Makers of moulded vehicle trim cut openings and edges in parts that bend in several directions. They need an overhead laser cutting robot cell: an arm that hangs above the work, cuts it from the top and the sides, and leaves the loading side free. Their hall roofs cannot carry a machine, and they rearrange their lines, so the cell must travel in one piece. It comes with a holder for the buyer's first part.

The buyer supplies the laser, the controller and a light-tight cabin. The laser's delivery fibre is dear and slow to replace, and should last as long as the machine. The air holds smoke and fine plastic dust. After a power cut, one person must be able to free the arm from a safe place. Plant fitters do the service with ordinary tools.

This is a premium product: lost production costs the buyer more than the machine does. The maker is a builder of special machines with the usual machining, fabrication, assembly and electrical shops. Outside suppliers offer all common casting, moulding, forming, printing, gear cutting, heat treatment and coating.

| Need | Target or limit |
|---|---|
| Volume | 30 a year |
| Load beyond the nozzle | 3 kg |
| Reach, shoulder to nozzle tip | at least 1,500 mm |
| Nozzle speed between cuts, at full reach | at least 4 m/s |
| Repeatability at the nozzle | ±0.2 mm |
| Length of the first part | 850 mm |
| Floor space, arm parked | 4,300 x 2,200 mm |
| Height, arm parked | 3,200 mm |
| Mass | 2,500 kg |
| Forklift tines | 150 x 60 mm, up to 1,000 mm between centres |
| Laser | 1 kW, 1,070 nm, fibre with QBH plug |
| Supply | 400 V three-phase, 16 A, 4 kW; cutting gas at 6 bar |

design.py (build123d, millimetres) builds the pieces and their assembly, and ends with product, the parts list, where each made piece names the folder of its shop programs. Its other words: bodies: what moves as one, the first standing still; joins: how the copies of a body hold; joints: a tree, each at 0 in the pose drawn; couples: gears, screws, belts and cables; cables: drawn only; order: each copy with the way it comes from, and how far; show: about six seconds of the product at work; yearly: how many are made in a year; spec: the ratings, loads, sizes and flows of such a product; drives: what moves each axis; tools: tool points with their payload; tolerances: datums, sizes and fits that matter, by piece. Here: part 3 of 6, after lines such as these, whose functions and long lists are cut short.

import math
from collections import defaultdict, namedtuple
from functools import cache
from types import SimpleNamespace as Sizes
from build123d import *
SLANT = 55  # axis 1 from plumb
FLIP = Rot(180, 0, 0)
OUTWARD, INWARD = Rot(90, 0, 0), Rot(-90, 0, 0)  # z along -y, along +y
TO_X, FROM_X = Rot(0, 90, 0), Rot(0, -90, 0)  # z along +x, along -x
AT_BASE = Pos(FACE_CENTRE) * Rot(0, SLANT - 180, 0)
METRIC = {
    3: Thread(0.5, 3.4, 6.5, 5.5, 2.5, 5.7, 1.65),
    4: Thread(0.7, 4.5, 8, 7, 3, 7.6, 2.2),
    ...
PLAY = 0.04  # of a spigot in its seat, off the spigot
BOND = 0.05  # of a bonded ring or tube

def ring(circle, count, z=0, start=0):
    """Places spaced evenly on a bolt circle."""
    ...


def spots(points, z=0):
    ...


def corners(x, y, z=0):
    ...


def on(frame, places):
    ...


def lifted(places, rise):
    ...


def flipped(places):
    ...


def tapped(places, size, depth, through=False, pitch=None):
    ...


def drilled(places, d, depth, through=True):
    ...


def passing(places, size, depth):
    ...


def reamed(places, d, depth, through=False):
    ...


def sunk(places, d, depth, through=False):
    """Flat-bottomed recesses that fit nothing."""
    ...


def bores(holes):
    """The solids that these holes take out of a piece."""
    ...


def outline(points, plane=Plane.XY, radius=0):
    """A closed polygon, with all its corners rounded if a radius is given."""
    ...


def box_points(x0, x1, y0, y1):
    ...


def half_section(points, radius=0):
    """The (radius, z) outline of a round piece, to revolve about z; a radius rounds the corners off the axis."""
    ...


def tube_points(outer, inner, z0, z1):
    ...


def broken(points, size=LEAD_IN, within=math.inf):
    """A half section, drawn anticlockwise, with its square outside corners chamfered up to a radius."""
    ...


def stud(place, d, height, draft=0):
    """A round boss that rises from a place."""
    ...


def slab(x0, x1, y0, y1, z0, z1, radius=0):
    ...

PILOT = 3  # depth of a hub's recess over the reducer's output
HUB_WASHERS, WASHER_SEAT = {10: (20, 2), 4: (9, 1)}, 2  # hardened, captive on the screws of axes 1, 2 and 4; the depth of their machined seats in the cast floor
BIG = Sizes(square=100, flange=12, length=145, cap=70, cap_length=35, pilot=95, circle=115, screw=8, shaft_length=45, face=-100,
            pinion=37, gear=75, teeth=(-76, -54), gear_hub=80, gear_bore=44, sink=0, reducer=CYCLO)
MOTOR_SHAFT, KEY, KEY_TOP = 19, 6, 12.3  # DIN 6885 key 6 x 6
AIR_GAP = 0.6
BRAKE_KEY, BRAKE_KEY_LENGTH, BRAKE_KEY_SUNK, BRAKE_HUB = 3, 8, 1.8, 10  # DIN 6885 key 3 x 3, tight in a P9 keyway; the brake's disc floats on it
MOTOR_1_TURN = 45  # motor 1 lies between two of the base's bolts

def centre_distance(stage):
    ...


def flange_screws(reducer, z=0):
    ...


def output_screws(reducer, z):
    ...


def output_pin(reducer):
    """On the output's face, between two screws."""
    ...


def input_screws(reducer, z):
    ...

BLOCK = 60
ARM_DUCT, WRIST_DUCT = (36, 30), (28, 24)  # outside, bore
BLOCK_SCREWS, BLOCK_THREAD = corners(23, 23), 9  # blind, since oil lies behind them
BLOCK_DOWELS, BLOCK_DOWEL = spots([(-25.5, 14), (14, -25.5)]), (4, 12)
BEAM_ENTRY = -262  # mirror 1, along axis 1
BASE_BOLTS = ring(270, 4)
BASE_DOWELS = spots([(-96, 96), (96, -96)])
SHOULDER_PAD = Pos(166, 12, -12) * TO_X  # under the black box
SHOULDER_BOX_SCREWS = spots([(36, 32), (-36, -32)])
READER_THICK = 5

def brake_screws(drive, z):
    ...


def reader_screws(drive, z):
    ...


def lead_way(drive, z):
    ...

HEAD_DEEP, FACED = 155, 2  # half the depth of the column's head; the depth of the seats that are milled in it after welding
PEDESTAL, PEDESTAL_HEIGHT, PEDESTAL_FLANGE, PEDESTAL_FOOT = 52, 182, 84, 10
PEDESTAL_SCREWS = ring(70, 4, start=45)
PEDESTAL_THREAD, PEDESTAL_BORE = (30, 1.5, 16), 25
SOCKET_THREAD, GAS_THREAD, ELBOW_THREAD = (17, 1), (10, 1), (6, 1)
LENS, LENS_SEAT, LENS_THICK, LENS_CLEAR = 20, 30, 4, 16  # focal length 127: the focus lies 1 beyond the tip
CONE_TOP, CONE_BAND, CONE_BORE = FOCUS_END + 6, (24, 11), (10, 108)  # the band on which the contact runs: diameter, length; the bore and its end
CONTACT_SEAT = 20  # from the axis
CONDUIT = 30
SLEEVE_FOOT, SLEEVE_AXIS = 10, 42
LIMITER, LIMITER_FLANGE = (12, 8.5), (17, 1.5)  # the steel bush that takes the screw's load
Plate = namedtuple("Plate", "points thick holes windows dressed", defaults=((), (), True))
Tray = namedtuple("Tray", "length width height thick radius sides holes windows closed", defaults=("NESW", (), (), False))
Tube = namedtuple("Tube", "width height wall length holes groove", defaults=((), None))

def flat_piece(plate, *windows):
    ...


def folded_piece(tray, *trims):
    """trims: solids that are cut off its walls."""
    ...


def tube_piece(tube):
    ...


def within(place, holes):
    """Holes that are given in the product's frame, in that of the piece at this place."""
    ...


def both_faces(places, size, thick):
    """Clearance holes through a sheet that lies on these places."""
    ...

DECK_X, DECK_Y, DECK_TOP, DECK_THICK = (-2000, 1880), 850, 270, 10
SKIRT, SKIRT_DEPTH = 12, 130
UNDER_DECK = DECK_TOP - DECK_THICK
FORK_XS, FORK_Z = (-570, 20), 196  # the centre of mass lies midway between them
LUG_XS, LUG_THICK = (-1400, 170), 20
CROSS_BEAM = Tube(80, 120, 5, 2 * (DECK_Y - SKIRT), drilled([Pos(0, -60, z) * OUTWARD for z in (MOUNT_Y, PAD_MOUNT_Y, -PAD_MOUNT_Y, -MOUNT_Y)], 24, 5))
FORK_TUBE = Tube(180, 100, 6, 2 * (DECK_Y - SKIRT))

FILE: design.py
SIDE_PLATE = Plate(box_points(*DECK_X, UNDER_DECK - SKIRT_DEPTH, UNDER_DECK), SKIRT, (), [(x - 84, x + 84, FORK_Z - 44, FORK_Z + 44, 6) for x in FORK_XS])
END_PLATE = Plate(box_points(SKIRT - DECK_Y, DECK_Y - SKIRT, UNDER_DECK - SKIRT_DEPTH, UNDER_DECK), SKIRT)
LUG = Plate([(0, 135), (85, 135), (115, 165), (115, 195), (60, 245), (0, 245)], LUG_THICK, drilled([Pos(72, 180, LUG_THICK)], 36, LUG_THICK))
MOUNT_PLATE = Plate(box_points(-30, 30, -60, 60), 20, tapped([Pos(0, 0, 20)], 20, 20, True))
MOUNT_TOP = UNDER_DECK - CROSS_BEAM.height - MOUNT_PLATE.thick

PAD_X, PAD_Y, PAD_THICK = (-490, 220), 400, 30
FOOT_X, FOOT_Y, FOOT_THICK, FOOT_CORNER, FOOT_GRIP = (-480, 215), 390, 30, 45, 13
FOOT_ROW, FOOT_FRONT, FOOT_PITCH = 325, -400, 185
FOOT_BOLTS = spots([(FOOT_FRONT, k * FOOT_ROW / 2) for k in (-1, 0, 1)] + [(FOOT_FRONT + k * FOOT_PITCH, side * FOOT_ROW) for k in range(4) for side in (1, -1)])
FOOT_JACKS = spots([(FOOT_FRONT, k * FOOT_ROW / 4) for k in (-3, -1, 1, 3)] + [(FOOT_FRONT + k * FOOT_PITCH / 2, side * FOOT_ROW) for k in (1, 5) for side in (1, -1)])
FOOT_TOOLING = corners(150, 200)  # inside the column: they hold it on the gantry, and drain it
FOOT_DOWELS = spots([(FOOT_FRONT + 1.5 * FOOT_PITCH, side * FOOT_ROW) for side in (1, -1)])
PAD = Plate(box_points(*PAD_X, -PAD_Y, PAD_Y), PAD_THICK, tapped(lifted(FOOT_BOLTS, PAD_THICK), 16, PAD_THICK, True) + reamed(lifted(FOOT_DOWELS, PAD_THICK), 16, PAD_THICK, True))
FOOT_FLANGE = Plate(
    [(FOOT_X[0], FOOT_CORNER - FOOT_Y), (FOOT_X[0] + FOOT_CORNER, -FOOT_Y), (FOOT_X[1] - FOOT_CORNER, -FOOT_Y), (FOOT_X[1], FOOT_CORNER - FOOT_Y),
     (FOOT_X[1], FOOT_Y - FOOT_CORNER), (FOOT_X[1] - FOOT_CORNER, FOOT_Y), (FOOT_X[0] + FOOT_CORNER, FOOT_Y), (FOOT_X[0], FOOT_Y - FOOT_CORNER)], FOOT_THICK,
    sunk(lifted(FOOT_BOLTS, FOOT_THICK), METRIC[16].sink, FOOT_THICK - FOOT_GRIP) + both_faces(FOOT_BOLTS, 16, FOOT_GRIP)
    + tapped(lifted(FOOT_JACKS, FOOT_THICK), 12, FOOT_THICK, True) + reamed(lifted(FOOT_DOWELS, FOOT_THICK), 16, FOOT_THICK, True) + both_faces(FOOT_TOOLING, 6, FOOT_THICK))

# ---------------------------------------------------------------- Fixture and its stand
STAND_X, STAND_Y, STAND_TOP, PROFILE, PANEL, SHOE = (-1843, -1363), (-708, 512), 750, 40, 2, 8
STAND_MIDDLE = Pos(sum(STAND_X) / 2, sum(STAND_Y) / 2)
STAND_HALF = ((STAND_X[1] - STAND_X[0]) / 2, (STAND_Y[1] - STAND_Y[0]) / 2)
LEG_LENGTH = STAND_TOP - DECK_TOP - SHOE
PANEL_ROWS = [k * (LEG_LENGTH / 2 - 26) for k in (-1, 0, 1)]  # screws, from the leg's middle
RAIL_GROOVE = (8, 1.5)
LEG_PLACES = [STAND_MIDDLE * place * Rot(0, 0, 90 * k) for k, place in enumerate(corners(STAND_HALF[0] - PROFILE / 2, STAND_HALF[1] - PROFILE / 2))]
LEG_SCREWS = [Pos(0, 0, z) * turn * Pos(0, 0, PROFILE / 2) for turn in (TO_X, INWARD) for z in PANEL_ROWS]
STAND_LEG = Tube(PROFILE, PROFILE, 4, LEG_LENGTH, tapped(LEG_SCREWS, 4, 4, True))
SHOE_SCREW = Pos(-42, -42)
STAND_SHOE = Plate(box_points(-60, PROFILE / 2, -60, PROFILE / 2), SHOE, both_faces([SHOE_SCREW], 10, SHOE) + drilled([Pos(0, 0, SHOE)], 10, SHOE), dressed=False)
FIXTURE_HALF, FIXTURE_THICK, FIXTURE_SCREW = 500, 20, 480
END_RAIL = Tube(PROFILE, PROFILE, 4, 2 * (STAND_HALF[0] - PROFILE), tapped([Pos(PROFILE / 2, PANEL_ROWS[-1] - (LEG_LENGTH - PROFILE) / 2) * TO_X], 4, 4, True), RAIL_GROOVE)
RAIL_SLEEVE = (12, 8.4, PROFILE - 4)  # stands on the rail's lower wall, and takes the bolt's load
RAIL_BOLTS = [Pos(0, PROFILE / 2, z) * INWARD for z in (FIXTURE_SCREW, -FIXTURE_SCREW)]
SIDE_RAIL = Tube(PROFILE, PROFILE, 4, 2 * (STAND_HALF[1] - PROFILE), drilled(RAIL_BOLTS, RAIL_SLEEVE[0] + 0.5, 4) + passing(flipped(lifted(RAIL_BOLTS, -PROFILE)), 8, 4), RAIL_GROOVE)
FIXTURE_SCREWS = corners(STAND_HALF[0] - PROFILE / 2, FIXTURE_SCREW)
FIXTURE_PLATE = Plate(box_points(-STAND_HALF[0], STAND_HALF[0], -FIXTURE_HALF, FIXTURE_HALF), FIXTURE_THICK, drilled(lifted(FIXTURE_SCREWS, FIXTURE_THICK), 9, FIXTURE_THICK))
DECK = Plate(box_points(*DECK_X, -DECK_Y, DECK_Y), DECK_THICK, tapped([place * SHOE_SCREW * Pos(0, 0, DECK_THICK) for place in LEG_PLACES], 10, DECK_THICK, True))


def panel(half, *more):
    screws = spots([(side * (half - PROFILE / 2), z) for side in (1, -1) for z in PANEL_ROWS] + list(more))
    return Plate(box_points(-half, half, -LEG_LENGTH / 2, LEG_LENGTH / 2 - 12), PANEL, both_faces(screws, 4, PANEL))


END_PANEL, SIDE_PANEL = panel(STAND_HALF[0], (0, PANEL_ROWS[-1])), panel(STAND_HALF[1])
RIB, RIB_SLOT, RIB_CROSSING = 6, 6.2, 130  # thickness, the slots' width, and the height at which two slots meet
LONG_RIB_XS, CROSS_RIB_YS, HORN_RIB_Y, END_RIB_Y = (-97, 43), (-360, 215, 360), -72, 487
NEST = [(86, 0), (86, 295), (68, 308), (58, 284), (-30, 278), (-70, 290)]  # the contour that the work lies in


def slotted(places, low, high):
    """Corners of slots that are open at `low`, for an edge that runs toward +x."""
    return [point for x in places for point in ((x - RIB_SLOT / 2, low), (x - RIB_SLOT / 2, high), (x + RIB_SLOT / 2, high), (x + RIB_SLOT / 2, low))]


END_RIB = Plate([(-112, 0), *NEST, (-112, 295)], RIB)
CROSS_RIB = Plate([(-157, 0), *slotted(LONG_RIB_XS, 0, RIB_CROSSING), *NEST, (-78, 330), (-96, 338), (-108, 295), (-157, 295)], RIB)
HORN_RIB = Plate([(-157, 0), *slotted(LONG_RIB_XS, 0, RIB_CROSSING), *NEST, (-92, 300), (-92, 440), (-126, 440), (-126, 270), (-157, 255)], RIB)
LONG_RIB = Plate([(-END_RIB_Y + RIB / 2, 0), (END_RIB_Y - RIB / 2, 0), (END_RIB_Y - RIB / 2, 280),
                  *slotted(sorted((*CROSS_RIB_YS, HORN_RIB_Y)), 280, RIB_CROSSING)[::-1], (-END_RIB_Y + RIB / 2, 280)], RIB)

# ---------------------------------------------------------------- Column and head
COLUMN_X, COLUMN_Y, COLUMN_TOP, PLATE, COLUMN_BEND = 200, 250, 2500, 12, 20
COLUMN_FOOT = DECK_TOP + PAD_THICK + FOOT_THICK
HEAD_Y, HEAD_LENGTH, HEAD_FLOOR, FACE_THICK = 160, 482, 2163, 30
KNEE_X, KNEE_Z = -375, 1950
DIAPHRAGM_ZS = (700, 1400, HEAD_FLOOR, COLUMN_TOP - PLATE)
BULKHEAD_Z = BEAM_ENTRY + BLOCK / 2 - FACED


def front(y, z):
    return Pos(-COLUMN_X, y, z) * FROM_X * Rot(0, 0, -90)


def side(x, z):
    return Pos(x, -COLUMN_Y, z) * OUTWARD


def rear(y, z):
    return Pos(COLUMN_X, y, z) * TO_X * Rot(0, 0, 90)


def head_point(up, out):
    """x and z of a point of the head, from its face's middle."""
    point = (AT_BASE * Pos(up, 0, out)).position
    return point.X, point.Z


def back_point(z):
    """Where the head's sloping back reaches this height."""
    return head_point((z - head_point(0, -HEAD_LENGTH)[1]) / math.sin(math.radians(SLANT)), -HEAD_LENGTH)


def head_top(out, y):
    """On the head's top plate; x points to the face."""
    return AT_BASE * Pos(HEAD_DEEP, y, out) * TO_X * Rot(0, 0, 180)


def cheek(x, z):
    return Pos(x, -HEAD_Y, z) * OUTWARD


# Enclosures, boxes and fittings on the column
SHEET = 1.5
FITTING, FITTING_HOLE = (32, 1.5), 32.5  # M32 x 1.5
FIBRE_FITTING, FIBRE_HOLE = (40, 1.5), 40.5  # the fibre's connector passes the hole; then the split fitting and the slit conduit close round the fibre
CASE, CASE_DEPTH, DOOR_DEPTH = (394, 594), 210 + SHEET, 18
DOOR_GAP, GASKET, GASKET_SQUEEZED = 3, 5, 3.5  # between door and wall; the foam in the door
UPPER_CASE, LOWER_CASE = side(0, 1730), side(0, 1045)
DOOR_LOCKS, CASE_SCREWS = spots([(-130, 200), (-130, -200)]), corners(150, CASE[1] / 2 + 20)

CASE_LUG = Plate(box_points(-15, 15, -20, 13), 6, both_faces([Pos()], 6, 6))
CASE_LUGS = [place * Rot(0, 0, 0 if place.position.Y > 0 else 180) for place in CASE_SCREWS]
UNIT_PLACE, UNIT_SCREWS = Pos(60, 60), spots([(0, 68), (0, -68)])  # power supply or valve block
RELAY_PLACE = Pos(-50, 110)  # in the upper enclosure
BATTERY_PLACE = Pos(85, 235) * Rot(0, 0, 90)  # above the power supply; it feeds the release buttons in a power cut
FILTER_PLACE = Pos(60, -130)  # in the lower enclosure
CASE_WAY, HARNESS_WAY, CABLE_WAY = Pos(-70, -110), Pos(-70, -175), 50  # into the column
BOARD, BOARD_THICK, BOARD_POST = (150, 90), 1.6, 10  # the brake board, in the upper enclosure
BOARD_PLACE, BOARD_SCREWS = Pos(85, -170), corners(70, 40) + spots([(0, 40), (0, -40)])
CHANNEL_PITCH = 19
BRAKE_PLUGS = spots([(CHANNEL_PITCH * k - 40, -26) for k in range(6)], BOARD_THICK)
SUPPLY_PLUG, CONTROL_PLUG, STATUS_PLUG = spots([(-62, -22), (-58, 26.5), (68, 24.5)], BOARD_THICK)
# The key switch and the six buttons that release the brakes: on the upper enclosure's far wall, 1.3 to 1.6 m over the deck, with the column between them and the arm
RELEASE_KEY, *RELEASE_BUTTONS = [Pos(CASE[0] / 2, 120 - 45 * k, 90) * TO_X for k in range(7)]
BUTTON_THREAD, BUTTON_HOLE, CONTACT_BLOCK = (22, 1), 22.5, (40, 30, 42)
GRILLE = Pos(-CASE[0] / 2, -152, 105) * FROM_X
GRILLE_SCREWS = corners(44, 50)
LAMP, LAMP_SCREWS = Pos(-CASE[0] / 2, 205, 45) * FROM_X, spots([(0, 12), (0, -12)])
CASE_GLAND = Pos(-CASE[0] / 2, -70, 55) * FROM_X
CASE_VENT = Pos(-CASE[0] / 2, 160, 36) * FROM_X
UPPER_LINK, LOWER_LINK = Pos(165, -CASE[1] / 2, 60) * OUTWARD, Pos(165, CASE[1] / 2, 60) * INWARD  # the glands of the lead between the enclosures
CONNECTOR, CONNECTOR_SCREWS = Pos(-120, -CASE[1] / 2, 140) * OUTWARD, spots([(41, 0), (-41, 0)])
CLINCH_HOLE, CLINCH_BODY = 5.4, 2  # self-clinching nut M4
HINGES = [Pos(CASE[0] / 2, y, CASE_DEPTH - 9.5) * TO_X for y in (200, -200)]  # on the far wall; x points to the column
HINGE_LEAF, KNUCKLE = 4, 9
HINGE_PIN = Pos(11, 0, DOOR_GAP + SHEET + KNUCKLE / 2) * INWARD  # behind the edge of the door's lip, which so swings away from the wall
WALL_SCREWS, LIP_SCREWS = spots([(26, 14), (26, -14)]), spots([(0, 14), (0, -14)], DOOR_GAP + SHEET)
WALL_NUTS, LIP_NUTS = [[hinge * place for hinge in HINGES for place in screws] for screws in (WALL_SCREWS, LIP_SCREWS)]
CASE_EARTH = Pos(-20, -220) * Rot(0, 0, 180)  # a screw into the column, and a stud welded in the door; x is the lead's way
CASE_HOLES = (both_faces(DOOR_LOCKS + [CASE_EARTH], 6, SHEET) + both_faces(on(UNIT_PLACE, UNIT_SCREWS), 5, SHEET) + drilled([CASE_WAY * FLIP], CABLE_WAY, SHEET)
              + drilled(WALL_NUTS, CLINCH_HOLE, SHEET))
ENCLOSURE = Tray(*CASE, CASE_DEPTH - GASKET_SQUEEZED, SHEET, SHEET, closed=True)
UPPER_ENCLOSURE = ENCLOSURE._replace(holes=CASE_HOLES + drilled([GRILLE], 84, SHEET) + passing(on(GRILLE, GRILLE_SCREWS), 4, SHEET)
                                     + both_faces(on(RELAY_PLACE, UNIT_SCREWS) + on(BATTERY_PLACE, UNIT_SCREWS), 5, SHEET) + drilled([UPPER_LINK], 20.5, SHEET)
                                     + both_faces(on(BOARD_PLACE, BOARD_SCREWS), 3, SHEET) + drilled([RELEASE_KEY, *RELEASE_BUTTONS], BUTTON_HOLE, SHEET))
LOWER_ENCLOSURE = ENCLOSURE._replace(holes=CASE_HOLES + passing(on(LAMP, LAMP_SCREWS) + on(CONNECTOR, CONNECTOR_SCREWS), 4, SHEET)
                                     + drilled([LAMP], 8, SHEET) + drilled([CASE_GLAND, CASE_VENT, LOWER_LINK], 20.5, SHEET) + drilled([CONNECTOR], 50, SHEET)
                                     + both_faces(on(FILTER_PLACE, UNIT_SCREWS), 5, SHEET) + drilled([HARNESS_WAY * FLIP], CABLE_WAY, SHEET))
DOOR_PLACE = Pos(0, 0, CASE_DEPTH + SHEET) * FLIP
DOOR_EARTH, STUD_FLANGE = Pos(0, 0, CASE_DEPTH) * CASE_EARTH * FLIP, 0.8
DOOR = Tray(*(size + 2 * (DOOR_GAP + SHEET) for size in CASE), DOOR_DEPTH, SHEET, SHEET, closed=True,
            holes=both_faces(DOOR_LOCKS, 6, SHEET) + within(DOOR_PLACE, drilled(LIP_NUTS, CLINCH_HOLE, SHEET)))

SIDE_BOX_PLATE_PLACE, SIDE_BOX_SCREWS = side(0, 2212), spots([(x, z) for x in (-140, 120) for z in (-63, 88)])
SIDE_BOX_PLATE = Plate(box_points(-192, 208, -99, 99), 4, both_faces(SIDE_BOX_SCREWS, 8, 4))
SIDE_BOX_POSTS = spots([(150, 0), (-150, 0)])
SIDE_BOX = Tray(394, 211, 95 + SHEET, SHEET, SHEET, holes=both_faces(SIDE_BOX_POSTS, 5, SHEET))
SIDE_BOX_PLACE = Pos(0, -COLUMN_Y - SIDE_BOX_PLATE.thick - SIDE_BOX.width / 2, 2192)
SIDE_BOX_RIB = Plate([(0, 0), (0, -75), (10, -75), (120, -10), (120, 0)], SIDE_BOX_PLATE.thick)  # x runs out from the plate, under the box's floor
SIDE_BOX_RIBS = [SIDE_BOX_PLACE * Pos(x + SIDE_BOX_RIB.thick / 2, SIDE_BOX.width / 2) * Rot(0, 0, -90) * OUTWARD for x in (-104, 104)]
SIDE_BOX_LID = Plate(box_points(-SIDE_BOX.length / 2, SIDE_BOX.length / 2, 1 - SIDE_BOX.width / 2, SIDE_BOX.width / 2 - 1), SHEET, SIDE_BOX.holes)

DUCT_WIDTH, DUCT_DEPTH, DUCT_LENGTH, DUCT_POSTS = 210, 105 + SHEET, 1058, spots([(0, -420), (0, 420)])
DUCT_PLACES = [rear(-140, COLUMN_FOOT + 4 + (k + 0.5) * DUCT_LENGTH) for k in range(2)]
DUCT_SCREWS = [place * post for place in DUCT_PLACES for post in DUCT_POSTS]
DUCT_OUTLETS = [Pos(COLUMN_X + 52, -245, z) * OUTWARD for z in (2420, 2365)]
DUCT_LIDS = [place * Pos(0, 0, DUCT_DEPTH) * FLIP for place in DUCT_PLACES]
LOWER_CABLE_DUCT = Tray(DUCT_WIDTH, DUCT_LENGTH - 1, DUCT_DEPTH, SHEET, SHEET, "EW", both_faces(DUCT_POSTS, 6, SHEET))
UPPER_CABLE_DUCT = LOWER_CABLE_DUCT._replace(sides="SEW", holes=LOWER_CABLE_DUCT.holes + within(DUCT_LIDS[1], drilled(DUCT_OUTLETS[:1], FIBRE_HOLE, SHEET) + drilled(DUCT_OUTLETS[1:], FITTING_HOLE, SHEET)))

SHELF_PLACE, SHELF_SCREWS = Pos(-COLUMN_X - 45, 65, 1062) * FLIP, [front(y, 1027) for y in (25, 105)]
SHELF_SENSOR, SHELF_GLAND = Pos(-COLUMN_X - 59, 140, 1025) * INWARD, Pos(-COLUMN_X - 45, -10, 1015) * OUTWARD
SHELF_BLANKS = [Pos(-COLUMN_X - 18, -10, z) * OUTWARD for z in (1048, 1012)]
LEAD_CLIP = front(-150, 994)
SHELF = Tray(90, 150, 70, SHEET, SHEET, holes=within(SHELF_PLACE, passing(lifted(SHELF_SCREWS, SHEET), 6, SHEET) + drilled(lifted(SHELF_SCREWS, 90), 8, SHEET)
                                                     + drilled([SHELF_SENSOR, SHELF_GLAND], 20.5, SHEET) + drilled(SHELF_BLANKS, CLINCH_HOLE, SHEET)) + drilled([Pos(10, 50, SHEET)], 26, SHEET))

TOP_COVER_HEIGHT, TOP_COVER_END = 120 + SHEET, 175
TOP_COVER_START = back_point(COLUMN_TOP + TOP_COVER_HEIGHT)[0] + 3
TOP_COVER_SLOPE = TOP_COVER_HEIGHT / math.tan(math.radians(SLANT))
TOP_COVER_POSTS = [Pos(x, 0, COLUMN_TOP) for x in (-130, 130)]
TOP_COVER_PLACE = Pos((TOP_COVER_START + TOP_COVER_END) / 2, 0, COLUMN_TOP + TOP_COVER_HEIGHT) * FLIP
TOP_COVER = Tray(TOP_COVER_END - TOP_COVER_START, 2 * HEAD_Y, TOP_COVER_HEIGHT, SHEET, SHEET, "ENS", within(TOP_COVER_PLACE, passing(lifted(TOP_COVER_POSTS, TOP_COVER_HEIGHT), 6, SHEET)))

HEAD_BOX_HEIGHT = 175 + SHEET
HEAD_BOX_FOOT = head_top(-163, -48)
HEAD_BOX_POSTS = on(HEAD_BOX_FOOT, spots([(110, -75), (-110, 75)]))
HEAD_BOX_PLACE = HEAD_BOX_FOOT * Pos(0, 0, HEAD_BOX_HEIGHT) * FLIP
HEAD_BOX_SIZE = (306, 224)
HEAD_BOX_IN = HEAD_BOX_FOOT * Pos(-HEAD_BOX_SIZE[0] / 2, 10, 110) * FROM_X
HEAD_BOX_OUT = HEAD_BOX_FOOT * Pos(HEAD_BOX_SIZE[0] / 2, 10, 110) * TO_X
HEAD_BOX_CLAMP = HEAD_BOX_FOOT * Pos(-20, HEAD_BOX_SIZE[1] / 2, 125) * INWARD * Rot(0, 0, 90)
PEDESTAL_SPOT = head_top(BEAM_ENTRY, 0)
PEDESTAL_PLACE = PEDESTAL_SPOT * Pos(0, 0, -FACED)
BOX_HATCH, HEAD_BOX_LID_SCREWS = (53, -56), corners(88, 30)  # in the box's top, over the plugs between the column's harness and the arm's
HEAD_BOX_LID_PLACE = HEAD_BOX_PLACE * Pos(BOX_HATCH) * FLIP
HEAD_BOX_LID = Plate(box_points(-96, 96, -52, 52), SHEET, both_faces(HEAD_BOX_LID_SCREWS, 4, SHEET))
HEAD_BOX = Tray(*HEAD_BOX_SIZE, HEAD_BOX_HEIGHT, SHEET, SHEET, holes=within(HEAD_BOX_PLACE, (
    passing(lifted(HEAD_BOX_POSTS, HEAD_BOX_HEIGHT), 6, SHEET) + drilled(lifted([PEDESTAL_SPOT], HEAD_BOX_HEIGHT), PEDESTAL + 2, SHEET)
    + drilled([HEAD_BOX_IN, HEAD_BOX_OUT], FITTING_HOLE, SHEET) + passing([HEAD_BOX_CLAMP], 8, SHEET) + drilled(on(HEAD_BOX_LID_PLACE, HEAD_BOX_LID_SCREWS), CLINCH_HOLE, SHEET))),
    windows=[(BOX_HATCH[0] - 78, BOX_HATCH[0] + 78, BOX_HATCH[1] - 47, BOX_HATCH[1] + 47, 3)], closed=True)
HEAD_OUTLET, HEAD_WAY, NARROW_WAY = head_top(-440, -82), head_top(-190, -34), 32
STRIP_PLACE, STRIP_SCREWS = AT_BASE * Pos(HEAD_DEEP - 12, -HEAD_Y, -200) * OUTWARD * Rot(0, 0, 90), spots([(80, 0), (-80, 0)])
BOX_STRIP = Plate(box_points(-95, 95, -11, 14), 3, both_faces(STRIP_SCREWS, 5, 3), dressed=False)

SHOULDER_BOX_HEIGHT = 55 + SHEET
SHOULDER_BOX_PLACE = SHOULDER_PAD * Pos(0, 0, SHOULDER_BOX_HEIGHT) * FLIP
SHOULDER_BOX_IN, SHOULDER_BOX_OUT = SHOULDER_PAD * Pos(55, -4, 25) * TO_X, SHOULDER_PAD * Pos(4, -50, 25) * OUTWARD
SHOULDER_BOX = Tray(110, 100, SHOULDER_BOX_HEIGHT, SHEET, SHEET, holes=within(SHOULDER_BOX_PLACE, (
    passing(on(SHOULDER_PAD, lifted(SHOULDER_BOX_SCREWS, SHOULDER_BOX_HEIGHT)), 5, SHEET) + drilled([SHOULDER_BOX_IN, SHOULDER_BOX_OUT], FITTING_HOLE, SHEET))), closed=True)

GUSSET_END = (-COLUMN_X, COLUMN_Y - PLATE - COLUMN_BEND)
GUSSET_LENGTH = math.hypot(GUSSET_END[0] - KNEE_X, GUSSET_END[1] - HEAD_Y)
GUSSET_TURN = math.degrees(math.atan2(GUSSET_END[1] - HEAD_Y, GUSSET_END[0] - KNEE_X))
GUSSET_THICK = 8
GUSSET_PLACES = [Pos(KNEE_X, -HEAD_Y) * Rot(0, 0, -GUSSET_TURN) * OUTWARD, Pos(KNEE_X, HEAD_Y) * Rot(0, 0, GUSSET_TURN) * Pos(0, GUSSET_THICK) * OUTWARD]
GUSSET_CLAMP = Pos(105, 2368, GUSSET_THICK) * Rot(0, 0, 80)
GUSSET_BLANKS = spots([(128, 2304), (128, 2268)], GUSSET_THICK)
CHEEK_CLAMPS, SIDE_CLAMP = [cheek(-425, 2418) * Rot(0, 0, 55), cheek(-520, 2535) * Rot(0, 0, 35)], side(-20, 2372) * Rot(0, 0, 90)
EYES, WELD_NUT_HOLE = [front(-176, 1577), side(114, 2460)], 19
FRONT_WAY, REAR_WAY, WIDE_WAY = front(-40, 2330), rear(-110, 2390), 80  # for cables
BLANKS = [front(193, 790), front(-184, 790), side(-102, 2467), side(25, 2467)]
FOOT_BLANKS = [side(155, z) for z in (480, 440)]
COLUMN_HOLES = (
    drilled(EYES, WELD_NUT_HOLE, PLATE) + tapped(BLANKS + [SIDE_CLAMP] + on(SIDE_BOX_PLATE_PLACE, SIDE_BOX_SCREWS), 8, PLATE, True)
    + tapped(SHELF_SCREWS + DUCT_SCREWS + FOOT_BLANKS + [case * place for case in (UPPER_CASE, LOWER_CASE) for place in DOOR_LOCKS + CASE_SCREWS + [CASE_EARTH]], 6, PLATE, True)
    + tapped([unit * place for unit in (UPPER_CASE * UNIT_PLACE, UPPER_CASE * RELAY_PLACE, UPPER_CASE * BATTERY_PLACE, LOWER_CASE * UNIT_PLACE, LOWER_CASE * FILTER_PLACE) for place in UNIT_SCREWS] + [LEAD_CLIP], 5, PLATE, True)
    + tapped(on(UPPER_CASE * BOARD_PLACE, BOARD_SCREWS), 3, PLATE, True)
    + drilled([UPPER_CASE * CASE_WAY, LOWER_CASE * CASE_WAY, LOWER_CASE * HARNESS_WAY], CABLE_WAY, PLATE) + drilled([FRONT_WAY, REAR_WAY], WIDE_WAY, PLATE))
COLUMN_MIDDLE = (COLUMN_FOOT + COLUMN_TOP) / 2
FRONT_PLACE, REAR_PLACE = front(0, COLUMN_MIDDLE) * FLIP, rear(0, COLUMN_MIDDLE) * FLIP
COLUMN_FRONT, COLUMN_REAR = [
    Tray(2 * COLUMN_Y, COLUMN_TOP - COLUMN_FOOT, COLUMN_X, PLATE, COLUMN_BEND, "EW", within(place, [hole for hole in COLUMN_HOLES if hole.at.position.X * half > 0]))
    for place, half in ((FRONT_PLACE, -1), (REAR_PLACE, 1))]
INSIDE_X, INSIDE_Y = COLUMN_X - PLATE, COLUMN_Y - PLATE - 0.3
DIAPHRAGM = Plate([(sx * (INSIDE_X - a), sy * (INSIDE_Y - b)) for sx, sy, cut in ((1, 1, 1), (-1, 1, -1), (-1, -1, 1), (1, -1, -1)) for a, b in ((0, COLUMN_BEND), (COLUMN_BEND, 0))[::cut]], PLATE,
                  tapped([Pos(post.position.X, 0, PLATE) for post in TOP_COVER_POSTS], 6, PLATE, True), [(-90, 90, -150, 150, 40)])

HEAD_INSIDE = HEAD_Y - PLATE
CHEEK_PLACE = Pos(0, -HEAD_INSIDE, 0) * OUTWARD
CHEEK_POINTS = [head_point(-HEAD_DEEP, -FACE_THICK), (head_point(-HEAD_DEEP, -FACE_THICK)[0] + 16, HEAD_FLOOR), (KNEE_X, HEAD_FLOOR), (-COLUMN_X - 12, KNEE_Z), (-COLUMN_X, KNEE_Z),
                (-COLUMN_X, COLUMN_TOP), back_point(COLUMN_TOP), head_point(HEAD_DEEP, -HEAD_LENGTH), head_point(HEAD_DEEP, -FACE_THICK)]
NEAR_CHEEK = Plate(CHEEK_POINTS, PLATE, within(CHEEK_PLACE, tapped(CHEEK_CLAMPS, 8, PLATE, True) + tapped(on(STRIP_PLACE, STRIP_SCREWS), 5, PLATE, True)))
FAR_CHEEK_PLACE = Pos(0, HEAD_Y) * OUTWARD
MOTOR_HATCH_PLACE, MOTOR_HATCH_SCREWS = AT_BASE * Pos(59, HEAD_Y, -170) * INWARD, corners(80, 110) + spots([(80, 0), (-80, 0)])  # motor 1 comes out here
MOTOR_HATCH = Plate(box_points(-89, 89, -135, 135), 3, both_faces(MOTOR_HATCH_SCREWS, 5, 3))
MOTOR_HATCH_WINDOW = FAR_CHEEK_PLACE.inverse() * MOTOR_HATCH_PLACE * FLIP * outline(box_points(-72, 72, -124, 124), radius=12)
FAR_CHEEK = Plate(CHEEK_POINTS, PLATE, within(FAR_CHEEK_PLACE, tapped(on(MOTOR_HATCH_PLACE, MOTOR_HATCH_SCREWS), 5, PLATE, True)))
HEAD_TOP_PLACE = head_top(0, 0) * Pos(0, 0, -PLATE)
HEAD_TOP_PLATE = Plate(box_points(-HEAD_LENGTH, -FACE_THICK, -HEAD_INSIDE, HEAD_INSIDE), PLATE, within(HEAD_TOP_PLACE, (
    sunk([PEDESTAL_SPOT], PEDESTAL_FLANGE + 2, FACED) + sunk([PEDESTAL_PLACE], ARM_DUCT[0] + 2, PLATE - FACED, True) + tapped(on(PEDESTAL_PLACE, PEDESTAL_SCREWS), 6, PLATE - FACED, True)
    + tapped(HEAD_BOX_POSTS, 6, PLATE, True) + drilled([HEAD_WAY], NARROW_WAY, PLATE) + tapped([HEAD_OUTLET], FITTING[0], PLATE, True, FITTING[1]))))
HEAD_BACK_PLATE = Plate(box_points(60, HEAD_DEEP - PLATE, -HEAD_INSIDE, HEAD_INSIDE), PLATE)
HEAD_FLOOR_PLATE = Plate(box_points(head_point(-HEAD_DEEP, -FACE_THICK)[0] - 6, -COLUMN_X, -HEAD_INSIDE, HEAD_INSIDE), PLATE)
HEAD_ROOF_PLATE = Plate(box_points(back_point(COLUMN_TOP)[0], -COLUMN_X, -HEAD_INSIDE, HEAD_INSIDE), PLATE)
BLOCK_SEAT = Pos(0, 0, FACED) * FLIP  # the bulkhead carries mirror 1, and leaves motor 1 its way out
BULKHEAD_TOOLING = spots([(-35, -100), (110, -40), (110, -120)])  # hold it on the mill, and take cable ties
BULKHEAD = Plate([(-60, -HEAD_INSIDE), (HEAD_DEEP - PLATE, -HEAD_INSIDE), (HEAD_DEEP - PLATE, 18), (42, 18), (30, 36), (-60, 36)], PLATE,
                 sunk([FLIP], 86, FACED) + sunk([BLOCK_SEAT], ARM_DUCT[0] + 2, PLATE - FACED, True) + tapped(on(BLOCK_SEAT, BLOCK_SCREWS), 4, PLATE - FACED, True)
                 + reamed(on(BLOCK_SEAT, BLOCK_DOWELS), BLOCK_DOWEL[0], PLATE - FACED, True) + both_faces(BULKHEAD_TOOLING, 6, PLATE))
GUSSET = Plate(box_points(0, GUSSET_LENGTH - 3, HEAD_FLOOR, COLUMN_TOP), GUSSET_THICK, tapped([GUSSET_CLAMP], 8, GUSSET_THICK, True) + tapped(GUSSET_BLANKS, 5, GUSSET_THICK, True))
GUSSET_LID = Plate([(KNEE_X + 9, HEAD_Y), (-COLUMN_X, HEAD_Y), GUSSET_END, (KNEE_X + 9, HEAD_Y + 9 * math.tan(math.radians(GUSSET_TURN)))], GUSSET_THICK)
MOTOR_1_WINDOW = Rot(0, 0, MOTOR_1_TURN) * Pos(centre_distance(BIG) - 28, 0) * outline(box_points(-82, 82, -54, 54), radius=12)
FACE_EARTH = Pos(135, -125) * Rot(0, 0, -45)
MOUNTING_PLATE = Plate(box_points(-HEAD_DEEP, HEAD_DEEP, -HEAD_Y, HEAD_Y), FACE_THICK, tapped(lifted(BASE_BOLTS, FACE_THICK), 16, FACE_THICK, True)
                       + reamed(lifted(BASE_DOWELS, FACE_THICK), 10, FACE_THICK, True) + tapped(lifted([FACE_EARTH], FACE_THICK), 6, 14))


def make_far_cheek():
    return flat_piece(FAR_CHEEK, MOTOR_HATCH_WINDOW)


def make_mounting_plate():
    return flat_piece(MOUNTING_PLATE, MOTOR_1_WINDOW)


def make_top_cover():
    end = -TOP_COVER.length / 2
    slope = outline([(end, 2 * SHEET), (end + TOP_COVER_SLOPE, TOP_COVER_HEIGHT), (end, TOP_COVER_HEIGHT)], Plane.XZ)
    return folded_piece(TOP_COVER, extrude(slope, HEAD_Y, both=True))  # the sides follow the head's back


def make_deck():
    return flat_piece(DECK)


def make_side_plate():
    return flat_piece(SIDE_PLATE)


def make_end_plate():
    return flat_piece(END_PLATE)


def make_lug():
    return flat_piece(LUG)


def make_mount_plate():
    return flat_piece(MOUNT_PLATE)


def make_pad():
    return flat_piece(PAD)


def make_foot_flange():
    return flat_piece(FOOT_FLANGE)


def make_diaphragm():
    return flat_piece(DIAPHRAGM)


def make_near_cheek():
    return flat_piece(NEAR_CHEEK)


def make_motor_hatch():
    return flat_piece(MOTOR_HATCH)


def make_head_box_lid():
    return flat_piece(HEAD_BOX_LID)


def make_head_top_plate():
    return flat_piece(HEAD_TOP_PLATE)


def make_head_back_plate():
    return flat_piece(HEAD_BACK_PLATE)


def make_head_floor_plate():
    return flat_piece(HEAD_FLOOR_PLATE)


def make_head_roof_plate():
    return flat_piece(HEAD_ROOF_PLATE)


def make_bulkhead():
    return flat_piece(BULKHEAD)


def make_gusset():
    return flat_piece(GUSSET)


def make_gusset_lid():
    return flat_piece(GUSSET_LID)


def make_side_box_plate():
    return flat_piece(SIDE_BOX_PLATE)


def make_side_box_lid():
    return flat_piece(SIDE_BOX_LID)


def make_box_strip():
    return flat_piece(BOX_STRIP)


def make_case_lug():
    return flat_piece(CASE_LUG)


def make_stand_shoe():
    return flat_piece(STAND_SHOE)


def make_end_panel():
    return flat_piece(END_PANEL)


def make_side_panel():
    return flat_piece(SIDE_PANEL)


def make_fixture_plate():
    return flat_piece(FIXTURE_PLATE)


def make_end_rib():
    return flat_piece(END_RIB)


def make_cross_rib():
    return flat_piece(CROSS_RIB)


def make_horn_rib():
    return flat_piece(HORN_RIB)


def make_long_rib():
    return flat_piece(LONG_RIB)


def make_column_front():
    return folded_piece(COLUMN_FRONT)


def make_column_rear():
    return folded_piece(COLUMN_REAR)


def make_upper_enclosure():
    return folded_piece(UPPER_ENCLOSURE)


def make_lower_enclosure():
    return folded_piece(LOWER_ENCLOSURE)


def make_door():
    return folded_piece(DOOR)


def make_side_box_rib():
    return flat_piece(SIDE_BOX_RIB)


def make_side_box():
    return folded_piece(SIDE_BOX)


def make_lower_cable_duct():
    return folded_piece(LOWER_CABLE_DUCT)


def make_upper_cable_duct():
    return folded_piece(UPPER_CABLE_DUCT)


def make_shelf():
    return folded_piece(SHELF)


def make_head_box():
    return folded_piece(HEAD_BOX)


def make_shoulder_box():
    return folded_piece(SHOULDER_BOX)


def make_cross_beam():
    return tube_piece(CROSS_BEAM)


def make_fork_tube():
    return tube_piece(FORK_TUBE)


def make_stand_leg():
    return tube_piece(STAND_LEG)


def make_end_rail():
    return tube_piece(END_RAIL)


def make_side_rail():
    return tube_piece(SIDE_RAIL)


# ---------------------------------------------------------------- Bought pieces
def round_piece(points, holes=()):
    with BuildPart() as piece:
        revolve(half_section(points), Axis.Z)
        if holes:
            add(bores(holes), mode=Mode.SUBTRACT)
    return piece.part


def hexagon(across, z0, z1):
    r = across / math.sqrt(3)
    return Solid.extrude(outline([(r * math.cos(k * math.pi / 3), r * math.sin(k * math.pi / 3)) for k in range(6)], Plane.XY.offset(z0)), (0, 0, z1 - z0))


def plain_threads(places, size, depth, pitch=None):
    return tapped(places, size, depth, True, pitch)


def make_screw(standard, size, length):
    thread, r, tip = METRIC[size], size / 2, 0.6 * METRIC[size].pitch
    shank = [(0, -length), (r - tip, -length), (r, tip - length), (r, 0)]
    head, key, top = {
        "ISO4762": ([(thread.head / 2, 0), (thread.head / 2, 0.9 * size), (thread.head / 2 - 0.1 * size, size), (0, size)], thread.key, size),
        "ISO7380": ([(thread.button / 2, 0), (thread.button / 2, 0.15 * thread.dome), (0.42 * thread.button, 0.6 * thread.dome), (0.26 * thread.button, thread.dome), (0, thread.dome)], 0.63 * size, thread.dome),
        "ISO4026": ([(0, 0)], size / 2, 0)}[standard]
    with BuildPart() as screw:
        revolve(half_section(shank + head), Axis.Z)
        add(hexagon(key, top - 0.45 * size, top), mode=Mode.SUBTRACT)
    return screw.part


def make_hub_screw(size, length):
    d, thick = HUB_WASHERS[size]
    with BuildPart() as screw:
        add([Pos(0, 0, thick) * make_screw("ISO4762", size, length), stud(Pos(), d, thick)])
    return screw.part


def make_dowel(d, length):
    return round_piece(broken(box_points(0, d / 2, 0, length), 0.1 * d))


def make_diamond_pin(d, length, shank):
    """Round in its shank; above it only two lands, toward +y and -y, bear."""
    with BuildPart() as pin:
        add(make_dowel(d - PLAY / 2, length))
        for side in (1, -1):
            relief = outline([(side * 0.08 * d, -d / 2), (side * d, -d / 2), (side * d, d / 2), (side * 0.08 * d, d / 2), (side * 0.36 * d, 0)], Plane.XY.offset(shank))
            extrude(relief, length - shank, mode=Mode.SUBTRACT)
    return pin.part


def make_limiter():
    (outer, inner), (flange, thick) = LIMITER, LIMITER_FLANGE
    return round_piece([(inner / 2, 0), (outer / 2, 0), (outer / 2, SLEEVE_FOOT), (flange / 2, SLEEVE_FOOT), (flange / 2, SLEEVE_FOOT + thick), (inner / 2, SLEEVE_FOOT + thick)])


def make_nut(size, across, thick):
    with BuildPart() as nut:
        add(hexagon(across, 0, thick))
        Hole(size / 2)
    return nut.part


def make_weld_nut():
    """With the pilot that centres it in its hole."""
    with BuildPart() as nut:
        add([hexagon(24, 0, 13), stud(FLIP, WELD_NUT_HOLE - 0.1, 1.4)])
        Hole(8)
    return nut.part


def spacer_threads(size, length, male):
    depth = min(3 * size, length - 3)
    return plain_threads([Pos(0, 0, length)] + ([] if male else [FLIP]), size, depth)


def make_spacer(size, length, male):
    with BuildPart() as spacer:
        add(hexagon(METRIC[size].head, 0, length))
        if male:
            add(stud(FLIP, size, male))
        add(bores(spacer_threads(size, length, male)), mode=Mode.SUBTRACT)
    return spacer.part


def make_reducer_housing(r):
    bore, crown, body = r.shaft / 2 + 0.3, r.outz - PILOT - 1, (r.body - PLAY) / 2
    return round_piece(broken([(bore, -r.depth), (body, -r.depth), (body, 0), (r.od / 2, 0), (r.od / 2, r.thick), (r.crown / 2, r.thick), (r.crown / 2, crown),
                               (r.outd / 2 + 0.1, crown), (r.outd / 2 + 0.1, 2), (bore, 2)]), passing(flange_screws(r, r.thick), r.screw, r.thick))


def output_threads(r):
    return plain_threads(output_screws(r, r.outz), r.out_screw, 2.2 * r.out_screw)


def make_reducer_output(r):
    return round_piece(broken(tube_points(r.outd - PLAY, r.shaft + 0.2, 2.1, r.outz)), output_threads(r) + reamed([output_pin(r)] * bool(r.pin), r.pin, r.pin + 3))


def input_threads(r):
    return plain_threads(input_screws(r, r.inz), r.in_screw, -r.depth - r.inz - 0.5)


def make_reducer_input(r):
    end = (r.ind - PLAY / 2) / 2
    return round_piece([(r.bore / 2, r.inz), (end - 0.3, r.inz), (end, r.inz + 0.3), (end, -r.depth - 0.1), (r.shaft / 2, -r.depth - 0.1),
                        (r.shaft / 2, r.outz - 1), (r.bore / 2, r.outz - 1)], input_threads(r))


def servo_inside(stage, clear):
    """Shaft, magnet drum, brake disc and encoder disc, as a half section."""
    shaft, drum, back = (MOTOR_SHAFT - PLAY / 2) / 2 + clear / 10, 0.28 * stage.square + clear, -stage.length
    steps = [(back - 22, back - 16, 0.35 * stage.cap + clear), (back + 10, back + 18, 0.36 * stage.square + clear), (back + 42, -20, drum)]
    points = [(0, back - 26 - clear), (shaft, back - 26 - clear)]
    for low, high, r in steps:
        points += [(shaft, low - clear), (r, low - clear), (r, high + clear), (shaft, high + clear)]
    return points + [(shaft, stage.shaft_length - 0.5), (shaft - 0.5, stage.shaft_length), (0, stage.shaft_length)]


def servo_socket(stage):
    return Pos(0, -stage.cap / 2 - 8, -stage.length - stage.cap_length / 2) * OUTWARD


def make_servo_case(stage):
    half = stage.square / 2
    with BuildPart() as case:
        add(slab(-half, half, -half, half, -stage.flange, 0, 11))
        with BuildSketch(Plane.XY.offset(-stage.length)):
            RegularPolygon(half - 1, 8, major_radius=False, rotation=22.5)
        extrude(amount=stage.length - stage.flange)
        add([stud(Pos(), stage.pilot - PLAY / 2, PILOT), stud(Pos(0, 0, -stage.length) * FLIP, stage.cap, stage.cap_length), stud(servo_socket(stage) * FLIP, 22, 14)])
        revolve(half_section(servo_inside(stage, 0.6)), Axis.Z, mode=Mode.SUBTRACT)
        add(bores(passing(ring(stage.circle, 4, start=45), stage.screw, stage.flange)), mode=Mode.SUBTRACT)
    return case.part


def make_servo_rotor(stage):
    with BuildPart() as rotor:
        revolve(half_section(servo_inside(stage, 0)), Axis.Z)
        add(slab(0, KEY_TOP - 0.3, 0.01 - KEY / 2, KEY / 2 - 0.01, 6, stage.shaft_length - 2))
    return rotor.part


def make_stator(drive):
    (low, high), outer, inner, coil = drive.stack, (drive.stator - BOND) / 2, drive.gap / 2, drive.stator / 2 - 2.8
    return round_piece([(inner + 1.3, low - drive.heads), (coil, low - drive.heads), (coil, low), (outer, low), (outer, high), (coil, high), (coil, high + drive.heads),
                        (inner + 1.3, high + drive.heads), (inner + 1.3, high), (inner, high), (inner, low), (inner + 1.3, low)])


def make_rotor(drive):
    return round_piece(tube_points(drive.gap - 2 * AIR_GAP, drive.shaft + BOND, drive.stack[0] - 2, drive.stack[1] + 2))


def brake_threads(drive):
    return plain_threads(brake_screws(drive, drive.brake_z[0]), drive.brake_screw, 2 * drive.brake_screw)


def make_brake_body(drive):
    (low, high), outer, inner = drive.brake_z, drive.brake / 2, drive.shaft / 2 + 5
    with BuildPart() as body:
        revolve(half_section([(inner, low), (outer, low), (outer, high), (inner, high), (inner, high - 2), (outer - 4, high - 2), (outer - 4, high - 4.4), (inner, high - 4.4)]), Axis.Z)
        add(bores(brake_threads(drive) + drilled([lead_way(drive, low)], 6, high - low)), mode=Mode.SUBTRACT)
    return body.part


def make_brake_disc(drive):
    high, bore, hub, rim = drive.brake_z[1], (drive.shaft + BOND) / 2, drive.shaft / 2 + 3, drive.brake / 2 - 6
    low, half = high - BRAKE_HUB, (BRAKE_KEY + PLAY) / 2
    with BuildPart() as brake:
        revolve(half_section([(bore, low), (hub, low), (hub, high - 4.2), (rim, high - 4.2), (rim, high - 2.2), (hub, high - 2.2), (hub, high), (bore, high)]), Axis.Z)
        add(slab(-half, half, 0, drive.shaft / 2 + 1.4, low, high), mode=Mode.SUBTRACT)
    return brake.part


def make_brake_key():
    with BuildPart() as key:
        with BuildSketch():
            SlotOverall(BRAKE_KEY_LENGTH, BRAKE_KEY)
        extrude(amount=BRAKE_KEY)
    return key.part


def make_code_ring(drive):
    return round_piece(tube_points(drive.code, drive.shaft + BOND, *drive.code_z))


def make_code_reader(drive):
    with BuildPart() as reader:
        add(slab(drive.code / 2 + 0.3, drive.code / 2 + 9.5, -11.5, 11.5, drive.wall - READER_THICK, drive.wall, 1))
        add(bores(passing(reader_screws(drive, drive.wall - READER_THICK), 3, READER_THICK)), mode=Mode.SUBTRACT)
    return reader.part


def make_ring(outer, inner, thick):
    return round_piece(tube_points(outer, inner, 0, thick))


def make_lip_seal(inner, outer, width):
    wall = min(2.5, (outer - inner) / 5)
    return round_piece([(inner / 2, width / 3), (inner / 2 + wall, width / 3), (inner / 2 + wall, width - wall), (outer / 2 - wall, width - wall), (outer / 2 - wall, 0), (outer / 2, 0),
                        (outer / 2, width), (inner / 2 + wall / 2, width), (inner / 2, 0.6 * width)])


def make_puck(d, thick):
    return round_piece(box_points(0, d / 2, 0, thick))

def make_lens():
    with BuildPart() as lens:
        Cylinder(LENS / 2, LENS_THICK, align=(Align.CENTER, Align.CENTER, Align.MIN))
        with BuildSketch(Plane.XZ):
            with BuildLine():
                RadiusArc((0, -0.55), (LENS_CLEAR / 2 - 0.1, 0), -57)
                Polyline((LENS_CLEAR / 2 - 0.1, 0), (0, 0), (0, -0.55))
            make_face()
        revolve(axis=Axis.Z)
    return lens.part


def make_o_ring(bore, cord):
    with BuildPart() as rubber:
        Torus((bore + cord) / 2, cord / 2)
    return rubber.part


def make_grommet(hole, length):
    """A push-in bush with a flange, drawn a little wider than its hole."""
    r = hole / 2
    return round_piece([(r - 2, -length), (r - 0.3, -length), (r + 0.25, 2 - length), (r + 0.25, 0), (r + 4, 0), (r + 4, 2), (r - 2, 2)])


def make_clinch_nut():
    return round_piece([(2, -0.9), (CLINCH_HOLE / 2, -0.9), (CLINCH_HOLE / 2, 0), (3.95, 0), (3.95, CLINCH_BODY), (2, CLINCH_BODY)])


TERMINAL, TOOTHED = {3: 0.5, 6: 1}, {3: 0.4, 6: 0.7}  # thickness of a ring terminal and of its lock washer


def terminal_end(size):
    return Pos(3.3 * size, 0, 0.47 * size) * TO_X


def make_ring_terminal(size):
    with BuildPart() as terminal:
        add([stud(Pos(), 2 * size, TERMINAL[size]), slab(0, 2.7 * size, -0.4 * size, 0.4 * size, 0, TERMINAL[size]), stud(terminal_end(size) * FLIP, 0.9 * size, 1.2 * size)])
        Hole(size / 2 + 0.2)
    return terminal.part


COLLIMATOR_INLET = Pos(-40, 0, 92) * FROM_X


def make_collimator():
    thread = PEDESTAL_THREAD[0] / 2
    with BuildPart() as unit:
        revolve(half_section(broken([(11, -12), (thread, -12), (thread, 0), (42, 0), (42, 22), (38, 22), (38, 28), (42, 28), (42, 48), (26, 56), (26, 112), (17, 112), (17, 126), (0, 126), (0, 20), (11, 20)])), Axis.Z)
        add([stud(COLLIMATOR_INLET * FLIP, 38, 24), *(stud(place * TO_X, 11, 12) for place in ring(76, 4, 38, start=45))])  # fibre socket, centring screws
    return unit.part


def make_fitting(size, across, conduit, height, stub):
    """A cable or conduit fitting: thread toward -z, hexagon, socket."""
    with BuildPart() as fitting:
        add([stud(FLIP, size, stub), hexagon(across, 0, 0.3 * height), stud(Pos(), across - 2, height)])
        add([stud(Pos(0, 0, -stub), 0.75 * size if conduit > 0.75 * size else conduit + 0.4, stub + height), stud(Pos(0, 0, 0.3 * height), conduit + 0.4, height)], mode=Mode.SUBTRACT)
    return fitting.part


SOCKET_FLANGE, SOCKET_NOSE, SOCKET_INSERT, PLUG, PLUG_END = 4, 15, 13.5, 21, 52


def make_socket():
    """A round keyed socket: thread toward -z, hexagon, threaded nose."""
    size = SOCKET_THREAD[0]
    with BuildPart() as socket:
        add([stud(Pos(0, 0, -9), size, 9 + SOCKET_NOSE), hexagon(19, 0, SOCKET_FLANGE)])
        add([stud(Pos(0, 0, -9), SOCKET_INSERT, 6), stud(Pos(0, 0, SOCKET_NOSE - 6), SOCKET_INSERT, 6) - slab(SOCKET_INSERT / 2 - 1, size, -1, 1, 0, SOCKET_NOSE)], mode=Mode.SUBTRACT)
    return socket.part


def make_plug():
    r, low = SOCKET_THREAD[0] / 2, SOCKET_FLANGE + 2
    return round_piece([(r, low), (PLUG / 2, low), (PLUG / 2, 22), (9.5, 23), (9.5, PLUG_END - 6), (6.5, PLUG_END), (4.2, PLUG_END), (4.2, 38), (0, 38), (0, SOCKET_NOSE), (r, SOCKET_NOSE)])


PLUG_OUTLET = Pos(-36, 0, 31) * FROM_X


def make_angled_plug():
    """Its outlet, toward -x, is turned to the cable's way before it is locked."""
    with BuildPart() as plug:
        add([stud(Pos(0, 0, SOCKET_FLANGE + 2), PLUG, 16), stud(Pos(0, 0, 22), 19, 20), stud(PLUG_OUTLET * FLIP, 13, 6), stud(PLUG_OUTLET * Pos(0, 0, -6) * FLIP, 17, 30)])
        add([stud(Pos(), SOCKET_THREAD[0], SOCKET_NOSE), stud(PLUG_OUTLET * FLIP, 8.4, 14)], mode=Mode.SUBTRACT)
    return plug.part


HOSE_SOCKET = Pos(-16, 0, 14) * FROM_X


def make_gas_elbow():
    """Thread toward -z, hexagon, and a swivelling socket toward -x."""
    with BuildPart() as fitting:
        add([stud(FLIP, ELBOW_THREAD[0], 5), hexagon(10, 0, 4), stud(Pos(), 9, 19), stud(HOSE_SOCKET * FLIP, 10.5, 18)])
        add([stud(Pos(0, 0, -5), 3.2, 20), stud(HOSE_SOCKET * FLIP, 6.2, 12), stud(HOSE_SOCKET * FLIP, 3.2, 17)], mode=Mode.SUBTRACT)
    return fitting.part


CONTACT_END = 14


def make_sense_contact():
    """Its pin is drawn as fitted, pushed in by 1 of its stroke of 2."""
    with BuildPart() as contact:
        add([stud(FLIP, 6, 5), stud(FLIP, 2, CONTACT_SEAT - CONE_BAND[0] / 2), hexagon(8, 0, 9), stud(Pos(), 6, CONTACT_END)])
    return contact.part


def make_operator(keyed):
    """The head of a 22 mm switch: a button sunk in its guard ring, or a lock."""
    with BuildPart() as head:
        add([stud(FLIP, BUTTON_THREAD[0], 14), stud(Pos(), 30, 16)])
        add(slab(-4, 4, -1.2, 1.2, 4, 16) if keyed else stud(Pos(0, 0, 11), 24, 5), mode=Mode.SUBTRACT)
    return head.part


BLOCK_NUT = plain_threads([FLIP], BUTTON_THREAD[0], 14, BUTTON_THREAD[1])


def make_contact_block():
    length, width, height = CONTACT_BLOCK
    with BuildPart() as block:
        add([stud(Pos(), width, 12), slab(-length / 2, length / 2, -width / 2, width / 2, 12, height, 2)])
        add(bores(BLOCK_NUT), mode=Mode.SUBTRACT)
    return block.part


SWITCH_HEAD = 6


def make_thermal_switch():
    with BuildPart() as switch:
        add([stud(FLIP, 8, 10), hexagon(12, 0, SWITCH_HEAD)])
    return switch.part


def make_wall_leaf():
    """Cranked, with the two outer knuckles and the pin."""
    x, _, z = HINGE_PIN.position
    with BuildPart() as leaf:
        add([slab(x, 36, -25, 25, 0, HINGE_LEAF), stud(HINGE_PIN * Pos(0, 0, -25), 4, 50)])
        for y in (-25, 10):
            add([slab(x, x + HINGE_LEAF, y, y + 15, 0, z), stud(HINGE_PIN * Pos(0, 0, y), KNUCKLE, 15)])
        add(bores(both_faces(WALL_SCREWS, 4, HINGE_LEAF)), mode=Mode.SUBTRACT)
    return leaf.part


def make_door_leaf():
    x, lip, half = HINGE_PIN.position.X, DOOR_GAP + SHEET, 9.8
    with BuildPart() as leaf:
        add([slab(-9, x - KNUCKLE / 2 - 0.5, -25, 25, lip, lip + HINGE_LEAF), slab(0, x, -half, half, lip, lip + HINGE_LEAF), stud(HINGE_PIN * Pos(0, 0, -half), KNUCKLE, 2 * half)])
        add([stud(HINGE_PIN * Pos(0, 0, -25), 4.1, 50), *bores(both_faces(LIP_SCREWS, 4, HINGE_LEAF))], mode=Mode.SUBTRACT)
    return leaf.part


def make_gasket():
    x, y = CASE[0] / 2 + DOOR_GAP - SHEET, CASE[1] / 2 + DOOR_GAP - SHEET
    return flat_piece(Plate(box_points(-x, x, -y, y), GASKET, (), [(10 - x, x - 10, 10 - y, y - 10, 3)], dressed=False))


CLIP_EYE, CLIP_THICK = Pos(0, -16, 8.5) * TO_X, 1.5


def make_clip():
    with BuildPart() as clip:
        add([slab(-6, 6, -16, 7, 0, CLIP_THICK), stud(CLIP_EYE * Pos(0, 0, -6), 16.6, 12)])
        add([stud(CLIP_EYE * Pos(0, 0, -6), 13.4, 12), *bores(both_faces([Pos()], 5, CLIP_THICK))], mode=Mode.SUBTRACT)
    return clip.part


def make_leg_cap():
    half, inside = PROFILE / 2, PROFILE / 2 - STAND_LEG.wall
    with BuildPart() as cap:
        add([slab(-half, half, -half, half, 0, 3, 2 * STAND_LEG.wall), slab(-inside, inside, -inside, inside, -12, 0, STAND_LEG.wall)])
        add(slab(2 - inside, inside - 2, 2 - inside, inside - 2, -12, 0, 2), mode=Mode.SUBTRACT)
    return cap.part


CLAMP, CLAMP_PITCH = (82, 26, 42), 42


def clamp_eye(k):
    """The middle of one of a clamp's two eyes (k = 1 or -1), with z along it."""
    return Pos(k * CLAMP_PITCH / 2, 0, CLAMP[2] / 2) * INWARD


def make_clamp():
    length, width, height = CLAMP
    with BuildPart() as clamp:
        extrude(outline(box_points(-length / 2, length / 2, 0, height), Plane.XZ, 7), width / 2, both=True)
        add([stud(clamp_eye(k) * Pos(0, 0, -width), CONDUIT + 1, 2 * width) for k in (1, -1)], mode=Mode.SUBTRACT)
        Hole(4.2)
    return clamp.part


def make_lifting_eye():
    with BuildPart() as eye:
        add([stud(FLIP, 16, 27), stud(Pos(), 46, 22)])
        add(Pos(0, -24, 20) * Rot(-15, 0, 0) * Solid.make_torus(26, 8))
    return eye.part


def make_mount():
    return round_piece([(0, 0), (75, 0), (75, 42), (66, 58), (20, 64), (16, 64), (16, 80), (10, 80), (10, MOUNT_TOP + 50), (0, MOUNT_TOP + 50)])


LAMP_AXIS = Pos(0, 22, 46) * INWARD
LAMP_THREADS = plain_threads(flipped(LAMP_SCREWS), 4, 10)
